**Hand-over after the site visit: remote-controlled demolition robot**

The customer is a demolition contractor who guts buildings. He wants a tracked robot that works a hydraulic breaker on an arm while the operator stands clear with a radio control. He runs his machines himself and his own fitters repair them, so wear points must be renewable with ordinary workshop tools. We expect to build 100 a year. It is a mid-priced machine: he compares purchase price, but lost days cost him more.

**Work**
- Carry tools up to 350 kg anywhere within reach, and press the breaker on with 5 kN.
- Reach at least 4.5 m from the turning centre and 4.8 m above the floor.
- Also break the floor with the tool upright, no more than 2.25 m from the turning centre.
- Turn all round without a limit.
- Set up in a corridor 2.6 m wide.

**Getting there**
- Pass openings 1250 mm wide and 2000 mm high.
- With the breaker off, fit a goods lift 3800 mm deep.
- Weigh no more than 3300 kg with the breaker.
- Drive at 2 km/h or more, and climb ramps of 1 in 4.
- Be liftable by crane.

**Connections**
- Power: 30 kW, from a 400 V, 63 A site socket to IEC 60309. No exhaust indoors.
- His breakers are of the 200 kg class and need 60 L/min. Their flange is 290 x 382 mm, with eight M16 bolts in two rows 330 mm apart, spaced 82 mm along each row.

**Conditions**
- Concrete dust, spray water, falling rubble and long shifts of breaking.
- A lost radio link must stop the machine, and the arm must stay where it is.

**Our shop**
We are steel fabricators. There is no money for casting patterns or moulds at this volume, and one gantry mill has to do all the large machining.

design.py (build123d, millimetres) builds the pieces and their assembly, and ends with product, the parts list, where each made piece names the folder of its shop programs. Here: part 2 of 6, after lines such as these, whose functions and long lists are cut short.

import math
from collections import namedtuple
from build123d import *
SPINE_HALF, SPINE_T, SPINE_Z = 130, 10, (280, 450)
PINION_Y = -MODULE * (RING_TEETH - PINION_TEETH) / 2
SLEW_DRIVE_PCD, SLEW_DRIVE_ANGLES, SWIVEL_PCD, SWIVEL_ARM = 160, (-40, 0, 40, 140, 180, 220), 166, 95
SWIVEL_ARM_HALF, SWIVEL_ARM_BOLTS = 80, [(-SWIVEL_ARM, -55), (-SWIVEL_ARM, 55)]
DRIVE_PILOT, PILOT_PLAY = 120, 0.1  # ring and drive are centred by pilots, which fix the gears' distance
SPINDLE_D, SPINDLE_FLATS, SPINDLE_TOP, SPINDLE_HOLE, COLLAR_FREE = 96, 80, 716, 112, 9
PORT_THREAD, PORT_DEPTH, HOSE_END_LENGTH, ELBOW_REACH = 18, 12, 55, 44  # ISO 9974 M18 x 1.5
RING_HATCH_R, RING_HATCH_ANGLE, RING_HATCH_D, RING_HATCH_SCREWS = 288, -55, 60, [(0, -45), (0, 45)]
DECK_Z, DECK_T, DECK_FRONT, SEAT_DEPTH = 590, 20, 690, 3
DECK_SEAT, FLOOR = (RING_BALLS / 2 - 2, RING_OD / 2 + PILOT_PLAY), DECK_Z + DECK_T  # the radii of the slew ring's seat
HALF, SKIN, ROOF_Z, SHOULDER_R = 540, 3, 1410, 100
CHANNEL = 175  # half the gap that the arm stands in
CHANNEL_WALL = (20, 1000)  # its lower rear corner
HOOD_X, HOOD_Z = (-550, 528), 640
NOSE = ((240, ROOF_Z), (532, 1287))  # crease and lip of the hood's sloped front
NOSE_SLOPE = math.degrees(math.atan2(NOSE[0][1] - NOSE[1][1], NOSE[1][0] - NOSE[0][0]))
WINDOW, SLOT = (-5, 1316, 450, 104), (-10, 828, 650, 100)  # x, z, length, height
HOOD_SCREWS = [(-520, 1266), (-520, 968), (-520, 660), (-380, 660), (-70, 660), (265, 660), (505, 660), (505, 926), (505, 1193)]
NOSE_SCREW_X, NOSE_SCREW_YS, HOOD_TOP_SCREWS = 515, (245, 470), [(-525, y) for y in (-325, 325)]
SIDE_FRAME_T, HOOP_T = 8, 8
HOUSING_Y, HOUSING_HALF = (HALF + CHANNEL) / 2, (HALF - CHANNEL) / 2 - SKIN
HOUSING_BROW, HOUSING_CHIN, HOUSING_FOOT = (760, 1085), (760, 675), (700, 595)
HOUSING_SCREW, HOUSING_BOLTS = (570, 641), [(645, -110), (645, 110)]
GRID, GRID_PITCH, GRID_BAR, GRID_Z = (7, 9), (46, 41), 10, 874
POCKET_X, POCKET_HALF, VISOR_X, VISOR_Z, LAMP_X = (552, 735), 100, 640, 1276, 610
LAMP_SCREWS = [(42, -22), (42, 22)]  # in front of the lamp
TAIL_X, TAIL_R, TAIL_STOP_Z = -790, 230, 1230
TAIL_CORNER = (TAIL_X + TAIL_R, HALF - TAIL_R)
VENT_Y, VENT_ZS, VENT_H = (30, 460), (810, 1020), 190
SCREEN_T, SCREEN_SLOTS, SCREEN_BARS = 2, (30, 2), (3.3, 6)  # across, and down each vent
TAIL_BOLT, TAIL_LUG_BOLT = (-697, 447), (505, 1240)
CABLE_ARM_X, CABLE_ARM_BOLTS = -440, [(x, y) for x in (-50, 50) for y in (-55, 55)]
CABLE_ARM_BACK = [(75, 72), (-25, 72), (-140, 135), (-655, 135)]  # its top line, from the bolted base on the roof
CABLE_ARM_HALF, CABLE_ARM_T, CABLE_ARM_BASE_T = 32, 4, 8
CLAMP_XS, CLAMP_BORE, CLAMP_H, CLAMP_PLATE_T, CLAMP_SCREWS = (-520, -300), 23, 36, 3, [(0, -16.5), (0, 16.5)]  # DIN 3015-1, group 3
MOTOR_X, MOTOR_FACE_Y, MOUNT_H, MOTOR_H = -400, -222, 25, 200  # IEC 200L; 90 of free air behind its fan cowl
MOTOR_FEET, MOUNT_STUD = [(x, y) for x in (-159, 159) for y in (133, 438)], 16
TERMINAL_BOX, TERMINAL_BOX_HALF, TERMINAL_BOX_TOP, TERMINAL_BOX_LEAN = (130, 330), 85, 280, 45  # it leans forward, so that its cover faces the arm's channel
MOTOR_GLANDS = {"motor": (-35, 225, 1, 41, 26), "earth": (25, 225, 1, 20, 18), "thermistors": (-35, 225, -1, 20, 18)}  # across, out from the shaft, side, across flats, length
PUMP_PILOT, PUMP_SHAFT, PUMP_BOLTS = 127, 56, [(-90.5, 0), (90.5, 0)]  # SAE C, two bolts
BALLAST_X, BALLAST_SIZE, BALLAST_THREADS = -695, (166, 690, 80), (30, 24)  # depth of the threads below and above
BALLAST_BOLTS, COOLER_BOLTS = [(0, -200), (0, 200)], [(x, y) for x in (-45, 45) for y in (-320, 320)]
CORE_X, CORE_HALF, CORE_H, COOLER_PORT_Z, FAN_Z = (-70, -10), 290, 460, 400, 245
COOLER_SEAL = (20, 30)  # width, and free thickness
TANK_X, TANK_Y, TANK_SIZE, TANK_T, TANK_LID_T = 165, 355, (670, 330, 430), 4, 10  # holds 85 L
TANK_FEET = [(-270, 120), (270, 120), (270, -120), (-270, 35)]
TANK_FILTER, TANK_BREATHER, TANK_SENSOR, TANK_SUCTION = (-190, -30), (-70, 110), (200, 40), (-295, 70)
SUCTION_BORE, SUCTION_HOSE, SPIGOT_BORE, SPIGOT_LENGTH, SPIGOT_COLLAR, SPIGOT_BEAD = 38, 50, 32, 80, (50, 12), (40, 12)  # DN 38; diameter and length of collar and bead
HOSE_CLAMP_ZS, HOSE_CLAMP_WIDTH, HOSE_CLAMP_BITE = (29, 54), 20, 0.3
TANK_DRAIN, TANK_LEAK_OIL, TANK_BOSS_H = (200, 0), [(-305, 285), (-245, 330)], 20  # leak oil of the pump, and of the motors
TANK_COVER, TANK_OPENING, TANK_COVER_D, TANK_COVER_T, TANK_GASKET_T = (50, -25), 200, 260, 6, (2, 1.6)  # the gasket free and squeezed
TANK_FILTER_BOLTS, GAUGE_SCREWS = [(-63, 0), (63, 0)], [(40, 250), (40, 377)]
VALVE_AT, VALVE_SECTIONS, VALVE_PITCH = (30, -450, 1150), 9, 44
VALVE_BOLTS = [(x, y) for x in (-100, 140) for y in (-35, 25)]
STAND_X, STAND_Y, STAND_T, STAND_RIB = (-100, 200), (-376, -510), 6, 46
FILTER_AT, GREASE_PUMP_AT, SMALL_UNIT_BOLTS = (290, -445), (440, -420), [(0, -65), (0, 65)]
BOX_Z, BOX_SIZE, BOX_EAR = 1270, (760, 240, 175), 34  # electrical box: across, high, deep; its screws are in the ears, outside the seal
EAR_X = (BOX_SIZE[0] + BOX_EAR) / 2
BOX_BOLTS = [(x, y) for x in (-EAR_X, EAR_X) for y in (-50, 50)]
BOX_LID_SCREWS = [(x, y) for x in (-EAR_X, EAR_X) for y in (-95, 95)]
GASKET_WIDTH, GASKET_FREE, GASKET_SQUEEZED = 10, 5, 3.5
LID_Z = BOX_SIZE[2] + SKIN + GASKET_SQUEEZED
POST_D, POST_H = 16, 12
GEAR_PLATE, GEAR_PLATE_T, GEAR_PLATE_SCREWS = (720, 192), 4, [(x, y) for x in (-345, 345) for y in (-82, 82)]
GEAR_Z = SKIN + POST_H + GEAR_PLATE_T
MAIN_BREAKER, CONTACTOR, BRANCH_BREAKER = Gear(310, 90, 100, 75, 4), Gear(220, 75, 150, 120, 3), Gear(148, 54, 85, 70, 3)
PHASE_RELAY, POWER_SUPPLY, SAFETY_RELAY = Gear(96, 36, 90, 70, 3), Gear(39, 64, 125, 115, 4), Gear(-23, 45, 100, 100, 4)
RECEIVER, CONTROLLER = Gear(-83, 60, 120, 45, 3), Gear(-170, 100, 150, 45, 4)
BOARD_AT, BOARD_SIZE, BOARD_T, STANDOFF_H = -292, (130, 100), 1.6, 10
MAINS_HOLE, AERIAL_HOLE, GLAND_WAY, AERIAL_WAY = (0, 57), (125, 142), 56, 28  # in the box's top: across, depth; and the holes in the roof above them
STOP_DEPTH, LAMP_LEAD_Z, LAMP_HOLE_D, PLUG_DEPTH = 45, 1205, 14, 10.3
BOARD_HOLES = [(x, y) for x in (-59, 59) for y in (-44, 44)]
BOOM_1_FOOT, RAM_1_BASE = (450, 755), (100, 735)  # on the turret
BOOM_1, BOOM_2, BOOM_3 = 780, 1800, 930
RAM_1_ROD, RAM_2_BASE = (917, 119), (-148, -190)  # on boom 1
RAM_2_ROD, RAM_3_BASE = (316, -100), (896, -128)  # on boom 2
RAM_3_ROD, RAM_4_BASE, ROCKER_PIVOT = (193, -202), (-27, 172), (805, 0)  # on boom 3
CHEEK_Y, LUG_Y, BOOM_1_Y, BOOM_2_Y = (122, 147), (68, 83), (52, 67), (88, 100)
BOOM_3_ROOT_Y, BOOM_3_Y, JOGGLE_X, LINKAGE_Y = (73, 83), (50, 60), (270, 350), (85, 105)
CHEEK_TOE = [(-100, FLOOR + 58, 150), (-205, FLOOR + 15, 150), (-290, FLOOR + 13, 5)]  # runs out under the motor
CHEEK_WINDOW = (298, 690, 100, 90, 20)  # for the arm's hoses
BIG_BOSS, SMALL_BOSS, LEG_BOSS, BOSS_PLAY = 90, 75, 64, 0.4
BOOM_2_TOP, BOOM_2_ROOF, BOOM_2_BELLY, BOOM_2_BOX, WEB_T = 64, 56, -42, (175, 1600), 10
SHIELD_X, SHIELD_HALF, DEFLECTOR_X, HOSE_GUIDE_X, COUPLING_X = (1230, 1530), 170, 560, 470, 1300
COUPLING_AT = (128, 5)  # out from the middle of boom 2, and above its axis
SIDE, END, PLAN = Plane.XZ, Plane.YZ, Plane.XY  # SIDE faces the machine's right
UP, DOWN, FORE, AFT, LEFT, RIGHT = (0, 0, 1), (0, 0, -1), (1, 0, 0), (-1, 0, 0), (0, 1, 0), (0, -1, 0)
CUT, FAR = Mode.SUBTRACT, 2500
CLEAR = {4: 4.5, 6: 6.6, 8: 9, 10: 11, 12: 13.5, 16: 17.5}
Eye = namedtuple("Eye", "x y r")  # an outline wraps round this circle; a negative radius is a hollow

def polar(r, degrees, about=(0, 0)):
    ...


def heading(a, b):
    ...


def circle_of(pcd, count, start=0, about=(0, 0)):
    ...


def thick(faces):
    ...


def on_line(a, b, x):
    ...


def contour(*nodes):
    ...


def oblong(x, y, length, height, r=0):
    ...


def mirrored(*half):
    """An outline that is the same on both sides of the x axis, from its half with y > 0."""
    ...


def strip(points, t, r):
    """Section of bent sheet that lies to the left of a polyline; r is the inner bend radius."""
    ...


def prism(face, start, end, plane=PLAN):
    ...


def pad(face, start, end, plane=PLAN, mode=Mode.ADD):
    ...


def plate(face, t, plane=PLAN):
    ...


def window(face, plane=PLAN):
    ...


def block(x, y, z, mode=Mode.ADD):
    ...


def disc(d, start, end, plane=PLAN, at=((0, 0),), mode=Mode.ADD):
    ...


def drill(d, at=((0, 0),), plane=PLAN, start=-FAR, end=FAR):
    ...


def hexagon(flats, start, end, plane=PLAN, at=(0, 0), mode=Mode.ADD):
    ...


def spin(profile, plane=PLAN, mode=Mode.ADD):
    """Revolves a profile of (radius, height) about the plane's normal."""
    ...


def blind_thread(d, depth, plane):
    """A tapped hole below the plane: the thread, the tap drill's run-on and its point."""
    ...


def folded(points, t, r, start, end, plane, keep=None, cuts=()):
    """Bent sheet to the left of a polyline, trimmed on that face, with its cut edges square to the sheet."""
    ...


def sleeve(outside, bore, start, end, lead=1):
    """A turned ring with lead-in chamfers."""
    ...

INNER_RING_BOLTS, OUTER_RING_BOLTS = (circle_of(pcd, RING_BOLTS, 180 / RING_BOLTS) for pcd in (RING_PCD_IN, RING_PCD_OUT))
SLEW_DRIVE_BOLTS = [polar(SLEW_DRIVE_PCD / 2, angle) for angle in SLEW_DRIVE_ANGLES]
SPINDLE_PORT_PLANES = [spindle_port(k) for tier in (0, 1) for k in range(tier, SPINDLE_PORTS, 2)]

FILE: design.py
def make_swivel_spindle():
    r, deck, top = SPINDLE_D / 2, FLOOR - SPINE_Z[1], SPINDLE_TOP - SPINE_Z[1]
    with BuildPart() as part:
        spin([(0, -90), (40, -90), (40, -60.1), (35, -60.1), (35, 111), (r, 111), (r, top, 4), (0, top)])
        for side in (-1, 1):
            block((-r, r), sorted((side * SPINDLE_FLATS / 2, side * SPINDLE_D)), (deck - 2, deck + 12), CUT)  # flats for the swivel arm
        for port in SPINDLE_PORT_PLANES:
            drill(29, plane=port, start=0, end=5)
            drill(PORT_THREAD, plane=port, start=-PORT_DEPTH - 2, end=0)
    return part.part


def port_adapter():
    """The adapter in the port, and the hose's swivel nut on it."""
    spin([(0, -PORT_DEPTH), (PORT_THREAD / 2, -PORT_DEPTH), (PORT_THREAD / 2, 12), (6, 12), (6, 28), (0, 28)])
    hexagon(24, 0, 9)
    hexagon(22, 11, 25)


def make_swivel_hose_end():
    with BuildPart() as part:
        port_adapter()
        disc(22, 28, HOSE_END_LENGTH)
    return part.part


def make_swivel_elbow():
    bend = ELBOW_REACH - 28
    with BuildPart() as part:
        port_adapter()
        with BuildSketch(PLAN.offset(28)):
            Circle(6)
        revolve(axis=Axis((bend, 0, 28), LEFT), revolution_arc=90)
        disc(12, bend, 28, END, [(0, ELBOW_REACH)])
        disc(22, 28, HOSE_END_LENGTH, END, [(0, ELBOW_REACH)])
    return part.part


def make_swivel_arm():
    """Forks the spindle's flats, so that it turns with the deck."""
    slot = SPINDLE_FLATS / 2 + 0.5
    with BuildPart() as part:
        pad(mirrored((-SPINDLE_D / 2 - 3, slot, 20), (22, slot), (22, SWIVEL_ARM_HALF, 10), (-SWIVEL_ARM - 20, SWIVEL_ARM_HALF, 10)), 0, 10)
        drill(CLEAR[10], SWIVEL_ARM_BOLTS)
    return part.part


def make_swivel_collar():
    """Keeps grit out of the slew gear. Drawn free; the spindle squeezes it by 1."""
    with BuildPart() as part:
        disc(SPINDLE_HOLE, 0, 15)
        drill(SPINDLE_HOLE - 2 * COLLAR_FREE)
    return part.part


RING_HATCH = Rot(0, 0, RING_HATCH_ANGLE) * Pos(RING_HATCH_R, 0, 0)


def make_ring_hatch():
    """As the turret is slewed, each inner screw and each tooth of the ring comes under it."""
    with BuildPart() as part:
        pad(oblong(0, 0, RING_HATCH_D + 20, RING_HATCH_D + 56, 20), 0, 4)
        drill(CLEAR[8], RING_HATCH_SCREWS)
    return part.part


# ---------------------------------------------------------------- turret frame
def shifted(spots, about, side=1):
    return [(about[0] + x, about[1] + side * y) for x, y in spots]


MOUNT_SPOTS = shifted(MOTOR_FEET, (MOTOR_X, MOTOR_FACE_Y))
UNDER_DECK_M10 = [*shifted(HOUSING_BOLTS, (0, HOUSING_Y)), *shifted(HOUSING_BOLTS, (0, -HOUSING_Y)), TAIL_BOLT, (TAIL_BOLT[0], -TAIL_BOLT[1])]
INSIDE = HALF - SKIN


def make_deck():
    edge = INSIDE - 0.5
    with BuildPart() as part:
        pad(mirrored((DECK_FRONT, 112), (DECK_FRONT, edge, 5), (TAIL_X + HALF - edge, edge, TAIL_R - HALF + edge)), 0, DECK_T)
        window(oblong(DECK_FRONT, 0, 2 * (DECK_FRONT - 375), 220, 50))  # boom 1 swings its clevis through here
        spin([(DECK_SEAT[0], 0), (DECK_SEAT[1], 0), (DECK_SEAT[1], SEAT_DEPTH), (DECK_SEAT[0], SEAT_DEPTH)], mode=CUT)
        drill(CLEAR[12], shifted(TANK_FEET, (TANK_X, TANK_Y)))
        drill(SPINDLE_HOLE)
        drill(DRIVE_PILOT, [(0, PINION_Y)])
        drill(12, OUTER_RING_BOLTS + shifted(SLEW_DRIVE_BOLTS, (0, PINION_Y)))
        drill(RING_HATCH_D, plane=Plane(RING_HATCH))
        drill(8, RING_HATCH_SCREWS, Plane(RING_HATCH))
        drill(50, shifted([TANK_DRAIN], (TANK_X, TANK_Y)))  # reaches the drain plug
        drill(16, MOUNT_SPOTS)
        drill(CLEAR[16], shifted(BALLAST_BOLTS, (BALLAST_X, 0)))
        drill(CLEAR[10], UNDER_DECK_M10)
        drill(10, [*SWIVEL_ARM_BOLTS, *shifted(SMALL_UNIT_BOLTS, FILTER_AT), *shifted(SMALL_UNIT_BOLTS, GREASE_PUMP_AT)])
    return part.part


def make_cheek():
    """A girder across the slew ring. It holds boom 1 and that boom's cylinder, so that their forces close within the plate."""
    with BuildPart() as part:
        plate(contour((CHEEK_TOE[-1][0], FLOOR), (660, FLOOR), (660, FLOOR + 25, 10), Eye(*BOOM_1_FOOT, 85), Eye(*RAM_1_BASE, 80), *CHEEK_TOE), thick(CHEEK_Y), SIDE)
        window(oblong(*CHEEK_WINDOW), SIDE)
        drill(BIG_BOSS + BOSS_PLAY, [BOOM_1_FOOT, RAM_1_BASE], SIDE)
    return part.part


def make_ram_lug():
    with BuildPart() as part:
        plate(contour((35, FLOOR), (270, FLOOR), (270, FLOOR + 20, 10), Eye(*RAM_1_BASE, 68)), thick(LUG_Y), SIDE)
        drill(BIG_BOSS + BOSS_PLAY, [RAM_1_BASE], SIDE)
    return part.part


def make_side_frame():
    rear, front = HOOD_X[0] + HOOP_T, 595
    with BuildPart() as part:
        plate(contour((rear, FLOOR), (front, FLOOR), (front, 1200, 10), (520, 1272, 10), (485, 1272, 5), (485, 895, 20), (-498, 895, 20), (-498, 1300, 5), (rear, 1300)), SIDE_FRAME_T, SIDE)
        window(oblong(-6, 727, 980, 94, 20), SIDE)
        drill(8, [*HOOD_SCREWS, HOUSING_SCREW], SIDE)
    return part.part


def make_hoop():
    top, low = ROOF_Z - SKIN, 1190
    half = [(INSIDE, low), (INSIDE, top, SHOULDER_R - SKIN), (CHANNEL - 1, top), (CHANNEL - 1, ROOF_Z)]
    with BuildPart() as part:
        pad(contour(*half, *[(-n[0], *n[1:]) for n in reversed(half)]), 0, HOOP_T, END)
        drill(8, shifted(BOX_BOLTS, (0, BOX_Z)), END)
        drill(6, shifted([BOND_ON_HOOP], (0, BOX_Z)), END)
        drill(CLEAR[10], [TAIL_LUG_BOLT, (-TAIL_LUG_BOLT[0], TAIL_LUG_BOLT[1])], END)
    return part.part


def make_hood_lug():
    # Takes the screw in the hood's top
    rear = HOOD_X[0] + HOOP_T - HOOD_TOP_SCREWS[0][0]
    with BuildPart() as part:
        pad(mirrored((18, 20, 10), (rear, 20)), -HOOP_T, 0)
        drill(8)
    return part.part


def over_box(hole):
    """Where a hole in the electrical box's top or bottom lies in plan."""
    return HOOD_X[0] + HOOP_T + hole[1], hole[0]


def make_roof_plate():
    with BuildPart() as part:
        pad(mirrored((-345, CHANNEL - 1, 6), (HOOD_X[0] + HOOP_T, CHANNEL - 1)), -10, 0)
        drill(GLAND_WAY, [over_box(MAINS_HOLE)])
        drill(AERIAL_WAY, [over_box(AERIAL_HOLE)])
        drill(10, shifted(CABLE_ARM_BOLTS, (CABLE_ARM_X, 0)))
    return part.part


def make_valve_stand():
    top = VALVE_AT[2]
    with BuildPart() as part:
        pad(strip([(STAND_Y[0], FLOOR), (STAND_Y[0], top), (STAND_Y[1], top)], STAND_T, 8), *STAND_X, END)
        window(oblong(sum(STAND_X) / 2, 860, 190, 330, 40), SIDE)
        drill(CLEAR[10], shifted(VALVE_BOLTS, VALVE_AT), start=top - STAND_T)
    return part.part


def make_stand_rib():
    wall, shelf, tip = STAND_Y[0] - STAND_T, VALVE_AT[2] - STAND_T, STAND_Y[1] + 10
    with BuildPart() as part:
        plate(contour((wall - STAND_RIB, FLOOR), (wall, FLOOR), (wall, shelf, 10), (tip, shelf), (tip, shelf - 12), (wall - STAND_RIB, shelf - 80, 40)), STAND_T, END)
    return part.part


def make_ballast():
    with BuildPart() as part:
        pad(oblong(0, 0, *BALLAST_SIZE[:2], 20), 0, BALLAST_SIZE[2])
        for spot in BALLAST_BOLTS:
            blind_thread(16, BALLAST_THREADS[0], Plane((*spot, 0), z_dir=(0, 0, -1)))
        for spot in COOLER_BOLTS:
            blind_thread(10, BALLAST_THREADS[1], Plane((*spot, BALLAST_SIZE[2])))
    return part.part


# ---------------------------------------------------------------- covers
NOSE_PLANE = Plane((NOSE[0][0], 0, NOSE[0][1]), x_dir=(math.cos(math.radians(NOSE_SLOPE)), 0, -math.sin(math.radians(NOSE_SLOPE))),
                   z_dir=(math.sin(math.radians(NOSE_SLOPE)), 0, math.cos(math.radians(NOSE_SLOPE))))
NOSE_SCREW_ALONG = (NOSE_SCREW_X - NOSE[0][0]) / math.cos(math.radians(NOSE_SLOPE))
HOUSING_NUTS = [(NOSE_SCREW_ALONG, y - HOUSING_Y) for y in NOSE_SCREW_YS]
HOUSING_LINE = [on_line(*NOSE, 498), on_line(*NOSE, 536), HOUSING_BROW, HOUSING_CHIN, HOUSING_FOOT]
POCKET_Z = [on_line(HOUSING_LINE[1], HOUSING_BROW, x)[1] for x in POCKET_X]


def hood():
    """The left hood: side, shoulder and top in one."""
    keep = prism(contour((HOOD_X[0], HOOD_Z, 8), (HOOD_X[1], HOOD_Z, 8), on_line(*NOSE, HOOD_X[1]), on_line(*NOSE, 200), (HOOD_X[0], on_line(*NOSE, 200)[1])), -FAR, FAR, SIDE)
    cuts = [prism(oblong(*WINDOW, 30), -FAR, -HALF + SHOULDER_R, SIDE), prism(oblong(*SLOT, 18), -FAR, 0, SIDE)]
    folded([(HALF, HOOD_Z - 10), (HALF, ROOF_Z), (CHANNEL, ROOF_Z)], SKIN, SHOULDER_R - SKIN, -600, 600, END, keep, cuts)
    drill(CLEAR[8], HOOD_SCREWS, SIDE)
    drill(CLEAR[8], HOOD_TOP_SCREWS)


def make_left_hood():
    with BuildPart() as part:
        hood()
    return part.part


def make_right_hood():
    with BuildPart() as part:
        hood()
        mirror(about=SIDE, mode=Mode.REPLACE)
    return part.part


def make_hood_nose():
    """Flat: x runs down the slope from the crease."""
    length, shoulder = math.dist(*NOSE), HALF - SHOULDER_R
    reach = SHOULDER_R / math.sin(math.radians(NOSE_SLOPE))
    with BuildPart() as part:
        with BuildSketch():
            with BuildLine():
                Polyline((reach, HALF), (length, HALF), (length, CHANNEL), (0, CHANNEL), (0, shoulder))
                Spline([(reach * (1 - math.cos(t)), shoulder + SHOULDER_R * math.sin(t)) for t in (math.pi * k / 24 for k in range(13))])
            make_face()
        extrude(amount=SKIN)
        drill(CLEAR[6], [(NOSE_SCREW_ALONG, y) for y in NOSE_SCREW_YS])
    return part.part


def make_housing_front():
    opening = prism(oblong(sum(POCKET_X) / 2, 0, POCKET_X[1] - POCKET_X[0], 2 * POCKET_HALF), HOUSING_BROW[1], FAR)
    grille = prism(oblong(0, GRID_Z, GRID[0] * GRID_PITCH[0] + 2, GRID[1] * GRID_PITCH[1] + 2, 4), HOUSING_BROW[0] - 1, FAR, END)
    with BuildPart() as part:
        folded(HOUSING_LINE[::-1], SKIN, 4, -HOUSING_HALF, HOUSING_HALF, SIDE, cuts=[opening, grille])
        drill(CLEAR[6], HOUSING_NUTS, NOSE_PLANE, -10, 10)
    return part.part


HOUSING_REAR = HOOD_X[1] + 2


def housing_side(bottom, *rear):
    foot = on_line(HOUSING_FOOT[::-1], HOUSING_CHIN[::-1], bottom)[::-1]
    plate(contour((HOUSING_REAR, bottom), foot, (*HOUSING_CHIN, 7), (*HOUSING_BROW, 7), HOUSING_LINE[1], *rear), SKIN, SIDE)


def make_housing_outer_side():
    with BuildPart() as part:
        housing_side(HOUSING_FOOT[1], on_line(*NOSE, HOUSING_REAR))
        drill(CLEAR[8], [HOUSING_SCREW], SIDE)
    return part.part


def make_housing_inner_side():
    """Runs back under the hood as the wall of the arm's channel; the hoses pass below it."""
    top, (rear, low) = ROOF_Z - SKIN, CHANNEL_WALL
    with BuildPart() as part:
        housing_side(FLOOR, on_line(NOSE[0][::-1], NOSE[1][::-1], top)[::-1], (rear, top, 10), (rear, low, 60), (HOUSING_REAR, low, 40))
    return part.part


def make_housing_floor():
    with BuildPart() as part:
        pad(oblong(HOUSING_BOLTS[0][0], 0, 80, 2 * HOUSING_HALF), 0, 10)
        drill(10, HOUSING_BOLTS)
    return part.part


def make_grille():
    with BuildPart() as part:
        with BuildSketch(END):
            Rectangle(GRID[0] * GRID_PITCH[0] + 22, GRID[1] * GRID_PITCH[1] + 18)
            with GridLocations(*GRID_PITCH, *GRID):
                Rectangle(GRID_PITCH[0] - GRID_BAR, GRID_PITCH[1] - GRID_BAR, mode=CUT)
        extrude(amount=-4)
    return part.part


def make_lamp_pocket():
    with BuildPart() as part:
        plate(strip([(VISOR_X, VISOR_Z), (POCKET_X[0], VISOR_Z), (POCKET_X[0], POCKET_Z[1]), (POCKET_X[1], POCKET_Z[1])], SKIN, 4), 2 * (POCKET_HALF - SKIN), SIDE)
        drill(CLEAR[8], shifted(LAMP_SCREWS, (LAMP_X, 0)), end=POCKET_Z[1] + 10)
        drill(LAMP_HOLE_D, [(0, LAMP_LEAD_Z)], END)  # for the lamp's lead
    return part.part


def make_lamp_pocket_side():
    wing = on_line(HOUSING_LINE[1], HOUSING_BROW, VISOR_X - 30)
    with BuildPart() as part:
        plate(contour((POCKET_X[0], POCKET_Z[1]), (POCKET_X[1], POCKET_Z[1]), wing, (VISOR_X, wing[1] + 8, 3), (VISOR_X, VISOR_Z), (POCKET_X[0], VISOR_Z)), SKIN, SIDE)
    return part.part


def make_work_lamp():
    with BuildPart() as part:
        pad(oblong(0, 96, 104, 108, 8), -10, 22, END)
        for y in range(-40, 41, 16):
            block((-28, -10), (y - 2, y + 2), (52, 140))  # cooling fins
        pad(oblong(0, 96, 92, 96, 4), 17, 22, END, CUT)
        block((-14, 14), (-14, 14), (0, 44))
        pad(oblong(21, 0, 70, 68, 8), 0, SKIN)  # foot
        drill(CLEAR[8], LAMP_SCREWS)
    return part.part


def make_lamp_lens():
    with BuildPart() as part:
        pad(oblong(0, 96, 92, 96, 4), 17, 20, END)
        disc(17, 20, 22, END, [(y, 96 + z) for y in (-33, -11, 11, 33) for z in (-33, -11, 11, 33)])
    return part.part


def tail_line(inset):
    return [(HOOD_X[0] - 1, HALF - inset), (TAIL_X + inset, HALF - inset), (TAIL_X + inset, inset - HALF), (HOOD_X[0] - 1, inset - HALF)]


def make_tail_wall():
    vents = [prism(oblong(side * sum(VENT_Y) / 2, z, VENT_Y[1] - VENT_Y[0], VENT_H, 28), -FAR, 0, END) for side in (-1, 1) for z in VENT_ZS]
    with BuildPart() as part:
        folded(tail_line(0), SKIN, TAIL_R - SKIN, DECK_Z + 2, ROOF_Z - SHOULDER_R, PLAN, cuts=vents)
        drill(22.5, [(0, TAIL_STOP_Z)], END)  # standard 22 mm hole of the stop button
    return part.part


def make_tail_screen():
    """Drawn for the left vents, about their middle height; turned over, it serves the right ones."""
    (columns, rows), half = SCREEN_SLOTS, (VENT_ZS[1] - VENT_ZS[0] + VENT_H) / 2 + 15
    across, down = (VENT_Y[1] - VENT_Y[0]) / columns, VENT_H / rows
    slots = [prism(oblong(VENT_Y[0] + across * (i + 0.5), z - sum(VENT_ZS) / 2 + down * (j - (rows - 1) / 2), across - SCREEN_BARS[0], down - SCREEN_BARS[1]), -FAR, 0, END)
             for i in range(columns) for j in range(rows) for z in VENT_ZS]
    keep = prism(oblong(sum(VENT_Y) / 2, 0, VENT_Y[1] - VENT_Y[0] + 30, 2 * half), -FAR, 0, END)
    with BuildPart() as part:
        folded([*tail_line(SKIN)[:2], (TAIL_X + SKIN, 0)], SCREEN_T, TAIL_R - SKIN - SCREEN_T, -half - 5, half + 5, PLAN, keep, slots)
    return part.part


def tail_top(inset):
    """The sloped top of the tail as a solid, so far inside its skin."""
    with BuildPart() as top:
        pad(mirrored((inset, HALF - inset), (TAIL_X + inset, HALF - inset, TAIL_R - inset)), -10, SHOULDER_R + inset)
        rim = top.edges().group_by(Axis.Z)[-1]
        chamfer([e for e in rim if e.center().X < inset - 1], SHOULDER_R + inset * math.sqrt(2))
    return top.part


def make_tail_slope():
    """One strip of sheet, rolled to a cone round each corner."""
    with BuildPart() as part:
        add(tail_top(0))
        add(tail_top(SKIN), mode=CUT)
        block((TAIL_X - 10, HOOD_X[0] - 1), (-FAR, FAR), (0, SHOULDER_R - SKIN), Mode.INTERSECT)
    return part.part


def make_tail_cap():
    """Flat; it lies on the slope's upper edge."""
    inset = SHOULDER_R - SKIN
    with BuildPart() as part:
        pad(mirrored((HOOD_X[0] - 1, HALF - inset), (TAIL_X + inset, HALF - inset, TAIL_R - inset)), 0, SKIN)
    return part.part


def make_tail_sill():
    with BuildPart() as part:
        with BuildSketch():
            Circle(TAIL_R - SKIN)
            Circle(TAIL_R - 65, mode=CUT)
            Rectangle(TAIL_R, 150, align=(Align.MIN, Align.CENTER), mode=Mode.INTERSECT)
        extrude(amount=10)
        drill(10, [(math.dist(TAIL_BOLT, TAIL_CORNER), 0)])
    return part.part


def make_tail_lug():
    with BuildPart() as part:
        pad(contour((-22, -35, 10), (INSIDE - TAIL_LUG_BOLT[0], -35), (INSIDE - TAIL_LUG_BOLT[0], 35), (-22, 35, 10)), -10, 0, END)
        drill(10, plane=END)
    return part.part


def make_cable_arm_base():
    with BuildPart() as part:
        pad(oblong(-6, 0, 162, 140, 12), 0, CABLE_ARM_BASE_T)
        drill(GLAND_WAY, shifted([over_box(MAINS_HOLE)], (-CABLE_ARM_X, 0)))
        drill(CLEAR[10], CABLE_ARM_BOLTS)
    return part.part


def make_cable_arm_back():
    with BuildPart() as part:
        plate(strip([(CABLE_ARM_BACK[0][0] - 5, CABLE_ARM_BASE_T), (CABLE_ARM_BACK[0][0] - 5, CABLE_ARM_BACK[0][1]), *CABLE_ARM_BACK[1:]], CABLE_ARM_T, 6), 2 * (CABLE_ARM_HALF - CABLE_ARM_T), SIDE)
    return part.part


def make_cable_arm_side():
    under = [(-700, 80, 5), (-690, 70, 5), (-600, 80, 30), (-165, 80, 30), (-70, 24, 20), (-70, CABLE_ARM_BASE_T), (CABLE_ARM_BACK[0][0] - 5, CABLE_ARM_BASE_T)]
    with BuildPart() as part:
        plate(contour(*under, (CABLE_ARM_BACK[0][0] - 5, CABLE_ARM_BACK[0][1], 10), *[(*p, 10) for p in CABLE_ARM_BACK[1:-1]], CABLE_ARM_BACK[-1]), CABLE_ARM_T, SIDE)
    return part.part


def make_cable_rest():
    with BuildPart() as part:
        disc(10, CABLE_ARM_T - CABLE_ARM_HALF, CABLE_ARM_HALF - CABLE_ARM_T)
    return part.part


def make_clamp_plate():
    with BuildPart() as part:
        pad(oblong(0, 0, 30, 55, 2), 0, CLAMP_PLATE_T)
        disc(12, 0, 7, at=CLAMP_SCREWS)
        drill(6, CLAMP_SCREWS)
    return part.part


def make_cable_clamp():
    """Two of them take the pull of the trailing cable, and squeeze its rubber sheath by 2."""
    with BuildPart() as part:
        pad(oblong(0, 0, 30, 50, 3), 0, CLAMP_H + CLAMP_PLATE_T)
        drill(CLAMP_BORE, [(0, CLAMP_H / 2)], END)
        drill(CLEAR[6], CLAMP_SCREWS)
        drill(12.4, CLAMP_SCREWS, end=4.5)
    return part.part


def make_mains_plug():
    with BuildPart() as part:
        spin([(0, 0), (48, 0), (48, 45), (52, 45), (52, 70), (0, 70)])
    return part.part


def make_mains_grip():
    with BuildPart() as part:
        spin([(0, 0), (46, 0), (44, 60), (30, 105), (24, 105), (24, 130, 4), (0, 130)])
    return part.part


# ---------------------------------------------------------------- power unit
TERMINAL_PLANE = Plane(Rot(0, TERMINAL_BOX_LEAN, 0))


def motor_gland(name):
    """On an end wall of the terminal box, with z out of it."""
    across, out, side, *_ = MOTOR_GLANDS[name]
    return Plane(TERMINAL_PLANE.from_local_coords((across, TERMINAL_BOX[side > 0], out)), x_dir=FORE, z_dir=(0, side, 0))

def make_motor():
    """Its end shield faces the machine's right, and carries the pump."""
    with BuildPart() as part:
        spin([(0, -660), (170, -660, 20), (195, -630, 20), (195, -520), (172, -520), (172, -90), (145, -68), (115, -30), (115, 0), (0, 0)], SIDE)
        add([prism(Rot(0, 0, a) * oblong(180, 0, 30, 7), -515, -95, SIDE) for a in range(-15, 196, 15) if abs(a - 90 + TERMINAL_BOX_LEAN) > 20])  # cooling fins
        for side in (-1, 1):
            foot = [(side * y, z) for y, z in ((95, -MOTOR_H), (194, -MOTOR_H), (194, 25 - MOTOR_H), (132, 25 - MOTOR_H), (120, -110), (95, -110))]
            pad(contour(*foot), -475, -95, SIDE)
        middle, length = sum(TERMINAL_BOX) / 2, thick(TERMINAL_BOX)
        pad(oblong(0, middle, 2 * TERMINAL_BOX_HALF, length, 15), 140, TERMINAL_BOX_TOP - 20, TERMINAL_PLANE)  # terminal box
        pad(oblong(0, middle, 2 * TERMINAL_BOX_HALF - 4, length - 4, 13), TERMINAL_BOX_TOP - 20, TERMINAL_BOX_TOP, TERMINAL_PLANE)  # its cover, with four screws
        for spot in [(x * (TERMINAL_BOX_HALF - 16), middle + y * (length / 2 - 16)) for x in (-1, 1) for y in (-1, 1)]:
            hexagon(13, TERMINAL_BOX_TOP, TERMINAL_BOX_TOP + 5, TERMINAL_PLANE, spot)
        for name, (*_, flats, reach) in MOTOR_GLANDS.items():
            hexagon(flats, 0, reach, motor_gland(name))
        spin([(0, -600.1), (30.05, -600.1), (30.05, -450.1), (100.5, -450.1), (100.5, -149.9), (30.05, -149.9), (30.05, -14), (PUMP_PILOT / 2 + 0.05, -14), (PUMP_PILOT / 2 + 0.05, 0), (0, 0)], SIDE, CUT)
        drill(18.5, MOTOR_FEET, start=-MOTOR_H, end=26 - MOTOR_H)
        drill(16, PUMP_BOLTS, SIDE, -26, 0)
    return part.part


def pump_spline(play=0.0):
    """SAE C, 14 teeth."""
    return contour(*[polar(r + play, 360 * k / 14 + a) for k in range(14) for r, a in ((13.3, -8), (15.6, -4), (15.6, 4), (13.3, 8))])


def make_motor_rotor():
    with BuildPart() as part:
        spin([(0, -600), (30, -600), (30, -450), (100, -450), (100, -150), (30, -150), (30, -16), (0, -16)], SIDE)
        pad(pump_spline(0.05), -PUMP_SHAFT - 4, 0, SIDE, CUT)
    return part.part


def make_pump():
    with BuildPart() as part:
        disc(PUMP_PILOT, -11, 0, SIDE)
        pad(contour(Eye(*PUMP_BOLTS[1], 18), Eye(0, 0, 74), Eye(*PUMP_BOLTS[0], 18), Eye(0, 0, 74)), 0, 20, SIDE)
        pad(oblong(0, 0, 140, 150, 40), 20, 165, SIDE)
        pad(oblong(0, 0, 170, 160, 15), 165, 228, SIDE)  # port plate
        block((-30, 30), (-150, -60), (70, 115))  # load-sensing, pressure and power regulator
        spin([(0, -11), (17.55, -11), (17.55, 39.9), (45.1, 39.9), (45.1, 140.1), (0, 140.1)], SIDE, CUT)
        drill(CLEAR[16], PUMP_BOLTS, SIDE, 0, 20)
    return part.part


def make_pump_shaft():
    with BuildPart() as part:
        pad(pump_spline(), -PUMP_SHAFT, -13, SIDE)
        spin([(0, -13), (17.5, -13), (17.5, 40), (45, 40), (45, 140), (0, 140)], SIDE)
    return part.part


def make_motor_mount():
    with BuildPart() as part:
        spin([(0, -MOUNT_STUD), (8, -MOUNT_STUD), (8, 0), (25, 0), (25, 4), (22, 12), (25, MOUNT_H - 4), (25, MOUNT_H), (8, MOUNT_H), (8, MOUNT_H + 46), (0, MOUNT_H + 46)])
    return part.part


def make_cooler():
    """Its fan draws air from the bays, over and round the motor, and blows it out through the tail."""
    ways = CORE_HALF - COOLER_SEAL[0] - 5
    with BuildPart() as part:
        block(CORE_X, (-CORE_HALF, CORE_HALF), (0, CORE_H))
        for z in range(30, CORE_H - 30, 30):
            block((CORE_X[0], CORE_X[0] + 6), (-ways, ways), (z, z + 10), CUT)  # air ways
        block((CORE_X[1], 50), (-ways, ways), (20, CORE_H))
        drill(384, [(0, FAN_Z)], END, -8, 50)
        for turn in (45, 135):
            pad(Pos(0, FAN_Z) * Rot(0, 0, turn) * oblong(0, 0, 420, 16), 46, 54, END)
        for r in range(62, 190, 13):  # finger guard
            spin([(r, 46), (r + 3, 46), (r + 3, 49), (r, 49)], Plane((0, 0, FAN_Z), z_dir=(1, 0, 0)))
        disc(110, 40, 88, END, [(0, FAN_Z)])  # fan motor
        drill(12.1, [(0, FAN_Z)], END, 40, 60)
        drill(20.2, [(0, FAN_Z)], END, 59.9, 70.1)
        pad(oblong(0, 0, 130, BALLAST_SIZE[1] - 10, 8), 0, 6)
        drill(CLEAR[10], COOLER_BOLTS, end=6)
    return part.part


def make_cooler_seal():
    """Keeps the warm air from circling round the core. Drawn free; the tail squeezes it by 30 %."""
    width, free = COOLER_SEAL
    with BuildPart() as part:
        pad(oblong(0, CORE_H / 2, 2 * CORE_HALF, CORE_H), -free, 0, END)
        window(oblong(0, CORE_H / 2, 2 * (CORE_HALF - width), CORE_H - 2 * width), END)
    return part.part


def make_cooler_fan():
    with BuildPart() as part:
        spin([(0, 0), (55, 0), (55, 38), (6, 38), (6, 60), (10, 60), (10, 70), (0, 70)])
        add([Rot(0, 0, 360 * k / 7) * Pos(0, 0, 19) * Rot(22, 0, 0) * prism(mirrored((183, 40, 15), (45, 20)), -1.5, 1.5) for k in range(7)])
    return part.part


def make_tank_shell():
    length, width, height = TANK_SIZE
    with BuildPart() as part:
        plate(strip([(-length / 2, height), (-length / 2, 0), (length / 2, 0), (length / 2, height)], TANK_T, 6), width - 2 * TANK_T, SIDE)
        drill(CLEAR[10], GAUGE_SCREWS, END, start=0)
        drill(26, [TANK_DRAIN])
    return part.part


def tank_side():
    length, _, height = TANK_SIZE
    plate(contour((-length / 2, 0, 6 + TANK_T), (length / 2, 0, 6 + TANK_T), (length / 2, height), (-length / 2, height)), TANK_T, SIDE)


def make_tank_outer_side():
    with BuildPart() as part:
        tank_side()
    return part.part


def make_tank_inner_side():
    with BuildPart() as part:
        tank_side()
        drill(SPIGOT_BORE + 2, [TANK_SUCTION], SIDE)
        drill(26, TANK_LEAK_OIL, SIDE)
    return part.part


def make_tank_baffle():
    """Stands lengthwise, so that the returning oil goes round it to the suction spigot."""
    with BuildPart() as part:
        plate(oblong(0, 150, 430, 300), TANK_T, SIDE)
    return part.part


TANK_COVER_SCREWS = circle_of((TANK_OPENING + TANK_COVER_D) / 2, 8, 22.5)


def make_tank_lid():
    with BuildPart() as part:
        pad(oblong(0, 0, *TANK_SIZE[:2], 4), 0, TANK_LID_T)
        drill(90, [TANK_FILTER])
        drill(10, shifted(TANK_FILTER_BOLTS, TANK_FILTER))
        drill(24, [TANK_BREATHER, TANK_SENSOR])
        drill(TANK_OPENING, [TANK_COVER])
        drill(8, shifted(TANK_COVER_SCREWS, TANK_COVER))
    return part.part


def make_tank_cover():
    """A hand reaches both sides of the baffle under it, to clean the tank."""
    with BuildPart() as part:
        disc(TANK_COVER_D, 0, TANK_COVER_T)
        drill(CLEAR[8], TANK_COVER_SCREWS)
    return part.part


def make_tank_gasket():
    with BuildPart() as part:
        disc(TANK_COVER_D, 0, TANK_GASKET_T[0])
        drill(TANK_OPENING)
        drill(CLEAR[8], TANK_COVER_SCREWS)
    return part.part


def make_tank_foot():
    with BuildPart() as part:
        sleeve(44, 12, 0, MOUNT_H)
    return part.part


def make_tank_boss():
    with BuildPart() as part:
        sleeve(44, 24, 0, TANK_BOSS_H)
    return part.part


def make_drain_plug():
    with BuildPart() as part:
        disc(24, -14, 0)
        disc(29, 0, 4)
        hexagon(12, -3.5, 4, mode=CUT)
    return part.part


def make_sealing_ring():
    with BuildPart() as part:
        disc(29, 0, 2)
        drill(24.3)
    return part.part


def make_suction_spigot():
    """A hose tail for DN 38: a collar for the weld, a seat for two clamps, and a bead with a lead-in."""
    bore, seat, collar, bead, root = SPIGOT_BORE / 2, SUCTION_BORE / 2, SPIGOT_COLLAR[0] / 2, SPIGOT_BEAD[0] / 2, SPIGOT_LENGTH - SPIGOT_BEAD[1]
    with BuildPart() as part:
        spin([(bore, 0), (collar, 0), (collar, SPIGOT_COLLAR[1]), (seat, SPIGOT_COLLAR[1]), (seat, root), (bead, root + 3), (bead, root + 6), (seat - 1, SPIGOT_LENGTH), (bore, SPIGOT_LENGTH)])
    return part.part


def make_suction_hose():
    # Its end on the spigot, drawn before the bead stretches it; the run to the pump is listed with the cables
    with BuildPart() as part:
        disc(SUCTION_HOSE, SPIGOT_COLLAR[1] + 2, SPIGOT_LENGTH)
        drill(SUCTION_BORE)
    return part.part


def make_hose_clamp():
    """Drawn tightened, with its bolt on top."""
    r, half = SUCTION_HOSE / 2 - HOSE_CLAMP_BITE, HOSE_CLAMP_WIDTH / 2
    with BuildPart() as part:
        disc(2 * r + 2, -half, half)
        disc(11, -half, half, at=[(x, r + 4) for x in (-11, 11)])  # trunnions
        disc(6, -24, 20, END, [(r + 5, 0)])
        hexagon(10, 17, 23, END, (r + 5, 0))
        drill(2 * r)
    return part.part


def make_return_filter():
    with BuildPart() as part:
        pad(contour(Eye(*TANK_FILTER_BOLTS[1], 14), Eye(0, 0, 55), Eye(*TANK_FILTER_BOLTS[0], 14), Eye(0, 0, 55)), 0, 10)
        spin([(0, -260), (38, -260), (44, -250), (44, 0), (48, 0), (48, 60), (30, 72), (0, 72)])
        hexagon(32, 72, 86)
        hexagon(41, 30, 66, SIDE, (0, 34))
        drill(CLEAR[10], TANK_FILTER_BOLTS)
    return part.part


def make_breather():
    with BuildPart() as part:
        spin([(0, -12), (12, -12), (12, 0), (20, 0), (20, 20), (38, 24), (38, 66, 10), (0, 66)])
    return part.part


def make_level_sensor():
    with BuildPart() as part:
        spin([(0, -200), (10, -200), (10, -165), (4, -165), (4, -12), (12, -12), (12, 0), (15, 0), (15, 45), (0, 45)])
        hexagon(32, 0, 12)
    return part.part


def make_sight_gauge():
    (y, low), (_, high) = GAUGE_SCREWS
    with BuildPart() as part:
        pad(oblong(y, (low + high) / 2, 36, high - low + 36, 17), 0, 16, END)
        pad(oblong(y, (low + high) / 2, 16, high - low - 36, 7), 13, 16, END, CUT)
        pad(oblong(y, (low + high) / 2, 14, high - low + 14, 6), 5, 11, END, CUT)  # the oil stands in this channel
        drill(10.2, GAUGE_SCREWS, END)
    return part.part


def make_gauge_screw():
    """Hollow: it lets the oil into the gauge."""
    with BuildPart() as part:
        add(hex_bolt(10, 30))
        drill(5, end=-5)
        drill(4, [(0, -8)], SIDE)
    return part.part


VALVE_XS = [VALVE_PITCH * (k - (VALVE_SECTIONS - 1) / 2) for k in range(VALVE_SECTIONS)]
LEVER_Y, LEVER_TOP, GAUGE_X, VALVE_PORT_YS, VALVE_PORT_Z = -52, 165, 220, (-15, 25), 122


def make_valve_bank():
    with BuildPart() as part:
        block((-225, 240), (-46, 46), (0, 92))
        for x in VALVE_XS:
            block((x - 21, x + 21), (-68, 56), (14, 100))
            disc(38, -120, -50, SIDE, [(x, 55)])  # proportional solenoids
            for y in VALVE_PORT_YS:
                hexagon(24, 100, VALVE_PORT_Z, at=(x, y))
            disc(8, 100, LEVER_TOP, at=[(x, LEVER_Y)])
        drill(10, VALVE_BOLTS, end=22)
        drill(12, [(GAUGE_X, -20)], start=78)
    return part.part


def make_valve_knob():
    with BuildPart() as part:
        spin([(0, 14), (4, 14), (4, 0), (8, 0), (15, 26, 8), (10, 38, 6), (0, 38)])
    return part.part


def make_pressure_gauge():
    with BuildPart() as part:
        disc(12, -12, 0)
        hexagon(17, 0, 30)
        disc(63, -14, 14, SIDE, [(0, 58)])
        drill(56, [(0, 58)], SIDE, 12, 14)
    return part.part


def unit_foot():
    pad(oblong(0, 0, 100, 160, 12), 0, 8)
    drill(CLEAR[10], SMALL_UNIT_BOLTS)


def make_pressure_filter():
    with BuildPart() as part:
        unit_foot()
        block((-48, 48), (-45, 45), (8, 85))
        spin([(0, 85), (42, 85), (42, 290, 20), (0, 290)])
        hexagon(30, 285, 305)
    return part.part


def make_grease_pump():
    with BuildPart() as part:
        unit_foot()
        block((-55, 55), (-48, 48), (8, 130))
        spin([(0, 130), (48, 130), (48, 330), (52, 330), (52, 348, 6), (0, 348)])
    return part.part


# ---------------------------------------------------------------- electrics
MAINS_D, MOTOR_CABLE_D, CORE_D, BRANCH_D, WIRE_D = 25, 22, 7, 5, 3  # 5 x 16, 3 x 16, 16, 6 and 2.5 mm2
LEAD_D, MULTI_D, COAX_D = 6, 9, 3  # 2 x 1.5 or up to 6 x 0.5 mm2; up to 12 x 0.75 mm2, or 2 x 1.5 with a CAN pair; RG 316
GEAR_TAB = 8
BOX_HOLE_D, EARTH_AT, BOND_ON_BOX, BOND_ON_HOOP = 40, (290, 88), (EAR_X, 0), (455, 0)
STRAP_ON_TRAY, STRAP_ON_LID = (100, -88), (-200, -88)  # the posts of the lid's earth strap
EARTH_WASHER_T, LUG_T, LUG_REACH, LUG_H = 0.7, 1.5, 16, 18
MOTOR_HOLE, CONTROL_HOLE, BOARD_HOLE = (CONTACTOR.at, 62), (CONTROLLER.at, 34), (BOARD_AT, 34)  # across, depth
GROMMETS = {"motor": MOTOR_HOLE, "control": CONTROL_HOLE, "board": BOARD_HOLE}  # all in the bottom
MOTOR_WAY, EARTH_WAY = -4.5, 11.5  # where the cables lie in their grommets
CONTROL_WAYS = {"valve bank": (-10, 3, MULTI_D), "slip ring": (10, 3, MULTI_D), "tank": (0, -3, LEAD_D), "thermistors": (-4, 12, LEAD_D), "stop": (4, 12, LEAD_D)}
BOARD_WAYS = [(-8, -5), (-8, 5), (0, 0), (8, 0)]
GLAND_THREAD, AERIAL_THREAD, BULKHEAD_LENGTH, BULKHEAD_NUT = 40, 12, 12, 6
BULKHEAD_END = BOX_SIZE[1] / 2 - BULKHEAD_LENGTH


def gear_screws(gear):
    return [(gear.at, side * (gear.h / 2 + GEAR_TAB)) for side in (-1, 1)]


SWITCHGEAR_SCREWS = [spot for gear in (MAIN_BREAKER, CONTACTOR, BRANCH_BREAKER, PHASE_RELAY, POWER_SUPPLY, SAFETY_RELAY, RECEIVER, CONTROLLER) for spot in gear_screws(gear)]


def make_box_tray():
    width, height, depth = BOX_SIZE
    with BuildPart() as part:
        plate(strip([(-height / 2, depth), (-height / 2, 0), (height / 2, 0), (height / 2, depth)], SKIN, 4), width + 2 * BOX_EAR, END)
        drill(CLEAR[8], BOX_BOLTS)
        drill(BOX_HOLE_D, list(GROMMETS.values()), SIDE, start=0)
        drill(GLAND_THREAD + 0.5, [MAINS_HOLE], SIDE, end=0)
        drill(AERIAL_THREAD + 0.5, [AERIAL_HOLE], SIDE, end=0)
    return part.part


def grommet(hole):
    """Closed by a membrane, which is pierced for its cables."""
    r = hole / 2
    spin([(0, 1), (r - 3, 1), (r - 3, -SKIN - 3), (r + 1, -SKIN - 3), (r + 1, -SKIN), (r, -SKIN), (r, 0), (r + 4, 0), (r + 4, 3), (0, 3)])


def make_mains_gland():
    """Its cap nut squeezes a seal round the cable."""
    with BuildPart() as part:
        spin([(0, -BULKHEAD_LENGTH), (GLAND_THREAD / 2, -BULKHEAD_LENGTH), (GLAND_THREAD / 2, 34, 5), (0, 34)])
        hexagon(44, 0, 7)
        hexagon(44, 12, 27)
        drill(MAINS_D)
    return part.part


def bulkhead_nut(thread, flats):
    with BuildPart() as part:
        hexagon(flats, 0, BULKHEAD_NUT)
        drill(thread)
    return part.part


def make_gland_nut():
    return bulkhead_nut(GLAND_THREAD, 46)


def make_aerial():
    # Stands out of the roof, beside the cable arm
    with BuildPart() as part:
        spin([(0, -BULKHEAD_LENGTH), (AERIAL_THREAD / 2, -BULKHEAD_LENGTH), (AERIAL_THREAD / 2, 0), (7, 0), (7, 36), (5, 44), (4, 140, 3), (0, 140)])
        hexagon(17, 0, 8)
    return part.part


def make_aerial_nut():
    return bulkhead_nut(AERIAL_THREAD, 17)


def make_motor_grommet():
    with BuildPart() as part:
        grommet(BOX_HOLE_D)
        drill(MOTOR_CABLE_D, [(MOTOR_WAY, 0)])
        drill(CORE_D, [(EARTH_WAY, 0)])
    return part.part


def make_control_grommet():
    with BuildPart() as part:
        grommet(BOX_HOLE_D)
        for x, y, d in CONTROL_WAYS.values():
            drill(d, [(x, y)])
    return part.part


def make_board_grommet():
    with BuildPart() as part:
        grommet(BOX_HOLE_D)
        drill(LEAD_D, BOARD_WAYS)
    return part.part


def make_lamp_grommet():
    with BuildPart() as part:
        grommet(LAMP_HOLE_D)
        drill(LEAD_D)
    return part.part


def in_box_wall(hole, side=-1):
    """On the outside of the box's bottom (-1) or top (1)."""
    return facing(hole[0], side * BOX_SIZE[1] / 2, hole[1], (0, side, 0))


def make_earth_washer():
    with BuildPart() as part:
        disc(11, 0, EARTH_WASHER_T)
        drill(6.4)
    return part.part


def make_earth_lug():
    with BuildPart() as part:
        pad(contour(Eye(0, 0, 6.5), Eye(LUG_REACH, 0, 5.5)), 0, LUG_T)
        disc(9, 0, LUG_H, at=[(LUG_REACH, 0)])
        drill(6.4)
    return part.part


def make_box_end():
    width, height, depth = BOX_SIZE
    half = height / 2 - SKIN
    with BuildPart() as part:
        pad(contour((-half, SKIN, 4), (half, SKIN, 4), (half, depth), (-half, depth)), width / 2 - SKIN, width / 2, END)
    return part.part


def make_box_rim():
    width, height, _ = BOX_SIZE
    ear = [(width / 2, 75, 4), (width / 2 + BOX_EAR, 75, 6), (width / 2 + BOX_EAR, height / 2)]
    with BuildPart() as part:
        pad(mirrored(*ear, *[(-n[0], *n[1:]) for n in reversed(ear)]), 0, SKIN)
        window(oblong(0, 0, width - 30, height - 30, 8))
        drill(POST_D + BOSS_PLAY, BOX_LID_SCREWS)
    return part.part


def make_box_post():
    with BuildPart() as part:
        sleeve(POST_D, 6, 0, POST_H, 0.5)
    return part.part


def make_box_gasket():
    """Drawn free; the lid squeezes it by 30 % and comes to rest on four posts."""
    width, height = BOX_SIZE[0] - 6, BOX_SIZE[1] - 6
    with BuildPart() as part:
        pad(oblong(0, 0, width, height, 2 * GASKET_WIDTH), 0, GASKET_FREE)
        window(oblong(0, 0, width - 2 * GASKET_WIDTH, height - 2 * GASKET_WIDTH, GASKET_WIDTH))
    return part.part


def make_box_lid():
    half, top, lip = BOX_SIZE[1] / 2 + 1 + SKIN, LID_Z + SKIN, 34
    with BuildPart() as part:
        plate(strip([(half, top - lip), (half, top), (-half, top), (-half, top - lip)], SKIN, SKIN), BOX_SIZE[0] + 2 * BOX_EAR, END)
        drill(CLEAR[6], BOX_LID_SCREWS)
        drill(22.5, [(MAIN_BREAKER.at, 0)])  # standard 22 mm hole of the main switch's handle
    return part.part


def make_gear_plate():
    with BuildPart() as part:
        pad(oblong(0, 0, *GEAR_PLATE, 6), 0, GEAR_PLATE_T)
        for x, y in (EARTH_AT, STRAP_ON_TRAY):
            window(oblong(x, y + math.copysign(16, y), 64, 60, 6))  # round an earth post
        drill(CLEAR[6], GEAR_PLATE_SCREWS)
        drill(4, SWITCHGEAR_SCREWS + shifted(BOARD_HOLES, (BOARD_AT, 0)))
    return part.part


def switchgear(gear):
    """A case with a stepped front, two mounting ears and a row of terminals above and below."""
    block((-gear.w / 2, gear.w / 2), (-gear.h / 2, gear.h / 2), (0, 0.65 * gear.depth))
    block((-gear.w / 2, gear.w / 2), (-0.3 * gear.h, 0.3 * gear.h), (0, gear.depth))
    pad(oblong(0, 0, 20, gear.h + 4 * GEAR_TAB, 4), 0, 3)
    drill(CLEAR[4], shifted(gear_screws(gear), (-gear.at, 0)))
    drill(7, [(gear.w * ((k + 0.5) / gear.poles - 0.5), side * 0.4 * gear.h) for k in range(gear.poles) for side in (-1, 1)], start=0.65 * gear.depth - 6)


def make_main_breaker():
    with BuildPart() as part:
        switchgear(MAIN_BREAKER)
        block((-20, 20), (-22, 22), (MAIN_BREAKER.depth, MAIN_BREAKER.depth + 28))  # rotary drive
        block((-3, 3), (-3, 3), (MAIN_BREAKER.depth, LID_Z + SKIN - GEAR_Z))  # its shaft, which the handle in the lid slips over
    return part.part


def make_switch_plate():
    with BuildPart() as part:
        pad(oblong(0, 0, 66, 66, 6), 0, 10)
        disc(22, -13, 0)
        block((-3.3, 3.3), (-3.3, 3.3), (-13, 2), CUT)
    return part.part


def make_switch_handle():
    """Switches off and resets the main breaker through the left hood's window, and takes a padlock. It is listed as fixed"""
    with BuildPart() as part:
        disc(56, 10, 18)
        pad(oblong(0, 0, 14, 60, 6), 18, 36)
        drill(8, [(16, 27)], END)
    return part.part


def make_branch_breaker():
    with BuildPart() as part:
        switchgear(BRANCH_BREAKER)
        block((-22, 22), (2, 12), (BRANCH_BREAKER.depth, BRANCH_BREAKER.depth + 14))  # toggle
    return part.part


def make_safety_relay():
    with BuildPart() as part:
        switchgear(SAFETY_RELAY)
    return part.part


def make_contactor():
    with BuildPart() as part:
        switchgear(CONTACTOR)
    return part.part


def make_phase_relay():
    with BuildPart() as part:
        switchgear(PHASE_RELAY)
    return part.part


def make_power_supply():
    with BuildPart() as part:
        switchgear(POWER_SUPPLY)
    return part.part


def make_controller():
    with BuildPart() as part:
        switchgear(CONTROLLER)
        for y in range(-36, 37, 12):
            block((-40, 40), (y - 2, y + 2), (CONTROLLER.depth, CONTROLLER.depth + 6))  # cooling ribs
    return part.part


def make_receiver():
    with BuildPart() as part:
        switchgear(RECEIVER)
    return part.part


def make_relay_board():
    with BuildPart() as part:
        pad(oblong(0, 0, *BOARD_SIZE), 0, BOARD_T)
        drill(4.3, BOARD_HOLES)
    return part.part


def make_standoff():
    with BuildPart() as part:
        hexagon(7, 0, STANDOFF_H)
        disc(4, -8, 0)
        drill(4, start=2)
    return part.part


def make_stop_button():
    with BuildPart() as part:
        spin([(0, -STOP_DEPTH), (9.5, -STOP_DEPTH), (9.5, -13), (11, -13), (11, 0), (15, 0), (15, 12), (6, 12), (6, 20), (0, 20)])
    return part.part


def make_stop_head():
    with BuildPart() as part:
        spin([(6, 14), (20, 18), (20, 30, 6), (0, 33), (0, 20), (6, 20)])
    return part.part


def make_stop_nut():
    with BuildPart() as part:
        hexagon(28, -SKIN - 6, -SKIN)
        drill(22)
    return part.part


# ---------------------------------------------------------------- booms
def make_boom_1_side():
    with BuildPart() as part:
        plate(contour(Eye(0, 0, 70), (-95, -85, 60), Eye(*RAM_2_BASE, 56), (90, -180, 200), (330, -135, 400), Eye(BOOM_1, 0, 64), Eye(*RAM_1_ROD, 58), (730, 86, 250), (300, 92, 600)), thick(BOOM_1_Y), SIDE)
        drill(BIG_BOSS + BOSS_PLAY, [(0, 0), (BOOM_1, 0), RAM_1_ROD, RAM_2_BASE], SIDE)
    return part.part


def make_boom_1_back():
    with BuildPart() as part:
        block((-10, BOOM_1 + 10), (-BOOM_1_Y[0], BOOM_1_Y[0]), (BIG_BOSS / 2, BIG_BOSS / 2 + WEB_T))
    return part.part


def tangent_web(first, radius, knee, last, last_radius):
    """The inner face of a bent web that lies under two tubes."""
    ends = []
    for centre, r, side in ((first, radius, 1), (last, last_radius, -1)):
        way = heading(knee, centre) + side * math.degrees(math.asin(r / math.dist(knee, centre)))
        ends.append(polar(math.sqrt(math.dist(knee, centre) ** 2 - r * r) + 10, way, knee))
    return [ends[1], knee, ends[0]]


def make_boom_1_front():
    with BuildPart() as part:
        plate(strip(tangent_web((0, 0), BIG_BOSS / 2, (300, -110), (BOOM_1, 0), BIG_BOSS / 2), WEB_T, 25), 2 * BOOM_1_Y[0], SIDE)
    return part.part


def make_boom_2_side():
    outline = [Eye(0, 0, BOOM_2_TOP), (190, -85, 120), Eye(*RAM_2_ROD, 60), (620, -135, 900), Eye(*RAM_3_BASE, 60), (RAM_3_BASE[0] + 160, -92, 200), Eye(BOOM_2, 0, BOOM_2_TOP)]
    with BuildPart() as part:
        plate(contour(*outline), thick(BOOM_2_Y), SIDE)
        drill(BIG_BOSS + BOSS_PLAY, [(0, 0), (BOOM_2, 0), RAM_2_ROD, RAM_3_BASE], SIDE)
    return part.part


def make_boom_2_roof():
    with BuildPart() as part:
        block((135, 1700), (-BOOM_2_Y[0], BOOM_2_Y[0]), (BOOM_2_ROOF - WEB_T, BOOM_2_ROOF))
    return part.part


def make_boom_2_belly():
    with BuildPart() as part:
        block(BOOM_2_BOX, (-BOOM_2_Y[0], BOOM_2_Y[0]), (BOOM_2_BELLY, BOOM_2_BELLY + WEB_T))
    return part.part


def make_boom_2_diaphragm():
    with BuildPart() as part:
        plate(oblong(0, (BOOM_2_ROOF + BOOM_2_BELLY) / 2, 2 * BOOM_2_Y[0], BOOM_2_ROOF - BOOM_2_BELLY - 2 * WEB_T), WEB_T, END)
        drill(10, [(0, 0)], END)  # vent
    return part.part


def make_coupling_shield():
    with BuildPart() as part:
        pad(oblong(sum(SHIELD_X) / 2, 0, thick(SHIELD_X), 2 * SHIELD_HALF, 25), BOOM_2_TOP, BOOM_2_TOP + 8)
    return part.part


def make_shield_gusset():
    with BuildPart() as part:
        plate(contour((0, 0), (0, -32), (8, -32), (SHIELD_HALF - BOOM_2_Y[1] - 20, 0)), 6, END)
    return part.part


def make_deflector():
    with BuildPart() as part:
        plate(strip([(0, 0), (0, 80), (-110, 80)], 6, 8), 300, SIDE)
    return part.part


def make_hose_guide():
    with BuildPart() as part:
        plate(contour((0, -72), (58, -72, 24), (58, 62, 24), (0, 62), (0, 50), (46, 50, 14), (46, -60, 14), (0, -60)), WEB_T, END)
    return part.part


def make_coupling_bracket():
    out = COUPLING_AT[0] - BOOM_2_Y[1]
    with BuildPart() as part:
        pad(contour((0, -30), Eye(out, 0, 24), (0, 30)), -12, 0, END)
        drill(24, [(out, 0)], END)
    return part.part


def make_quick_coupling():
    with BuildPart() as part:
        spin([(0, -40), (10, -40), (10, -16), (12, -16), (12, 0), (16, 0), (16, 30), (21, 30), (21, 78), (16, 78), (16, 120), (18, 120), (18, 165), (0, 165)])
        hexagon(36, 0, 18)
        hexagon(36, 90, 110)
    return part.part


def boom_3_side():
    """The left wall: it steps in from the wide root to the slim box."""
    outline = contour(Eye(*RAM_3_ROD, 58), (340, -98, 170), (780, -68, 300), Eye(BOOM_3, 0, 52), (790, 68, 300), (150, 70, 150), Eye(*RAM_4_BASE, 56), Eye(0, 0, 62))
    line = [(-150, BOOM_3_ROOT_Y[0]), (JOGGLE_X[0], BOOM_3_ROOT_Y[0]), (JOGGLE_X[1], BOOM_3_Y[0]), (BOOM_3 + 100, BOOM_3_Y[0])]
    folded(line, thick(BOOM_3_Y), 25, -350, 350, PLAN, prism(outline, -FAR, FAR, SIDE))
    drill(BIG_BOSS + BOSS_PLAY, [(0, 0), RAM_3_ROD, RAM_4_BASE], SIDE)
    drill(SMALL_BOSS + BOSS_PLAY, [ROCKER_PIVOT, (BOOM_3, 0)], SIDE)


def make_boom_3_left_side():
    with BuildPart() as part:
        boom_3_side()
    return part.part


def make_boom_3_right_side():
    with BuildPart() as part:
        boom_3_side()
        mirror(about=SIDE, mode=Mode.REPLACE)
    return part.part


def boom_3_plan(start, end):
    return mirrored((end, BOOM_3_Y[0]), (JOGGLE_X[1] - 2, BOOM_3_Y[0], 40), (JOGGLE_X[0] - 2, BOOM_3_ROOT_Y[0], 25), (start, BOOM_3_ROOT_Y[0]))


def make_boom_3_roof():
    with BuildPart() as part:
        pad(boom_3_plan(-10, ROCKER_PIVOT[0] - 10), BIG_BOSS / 2, BIG_BOSS / 2 + WEB_T)
    return part.part
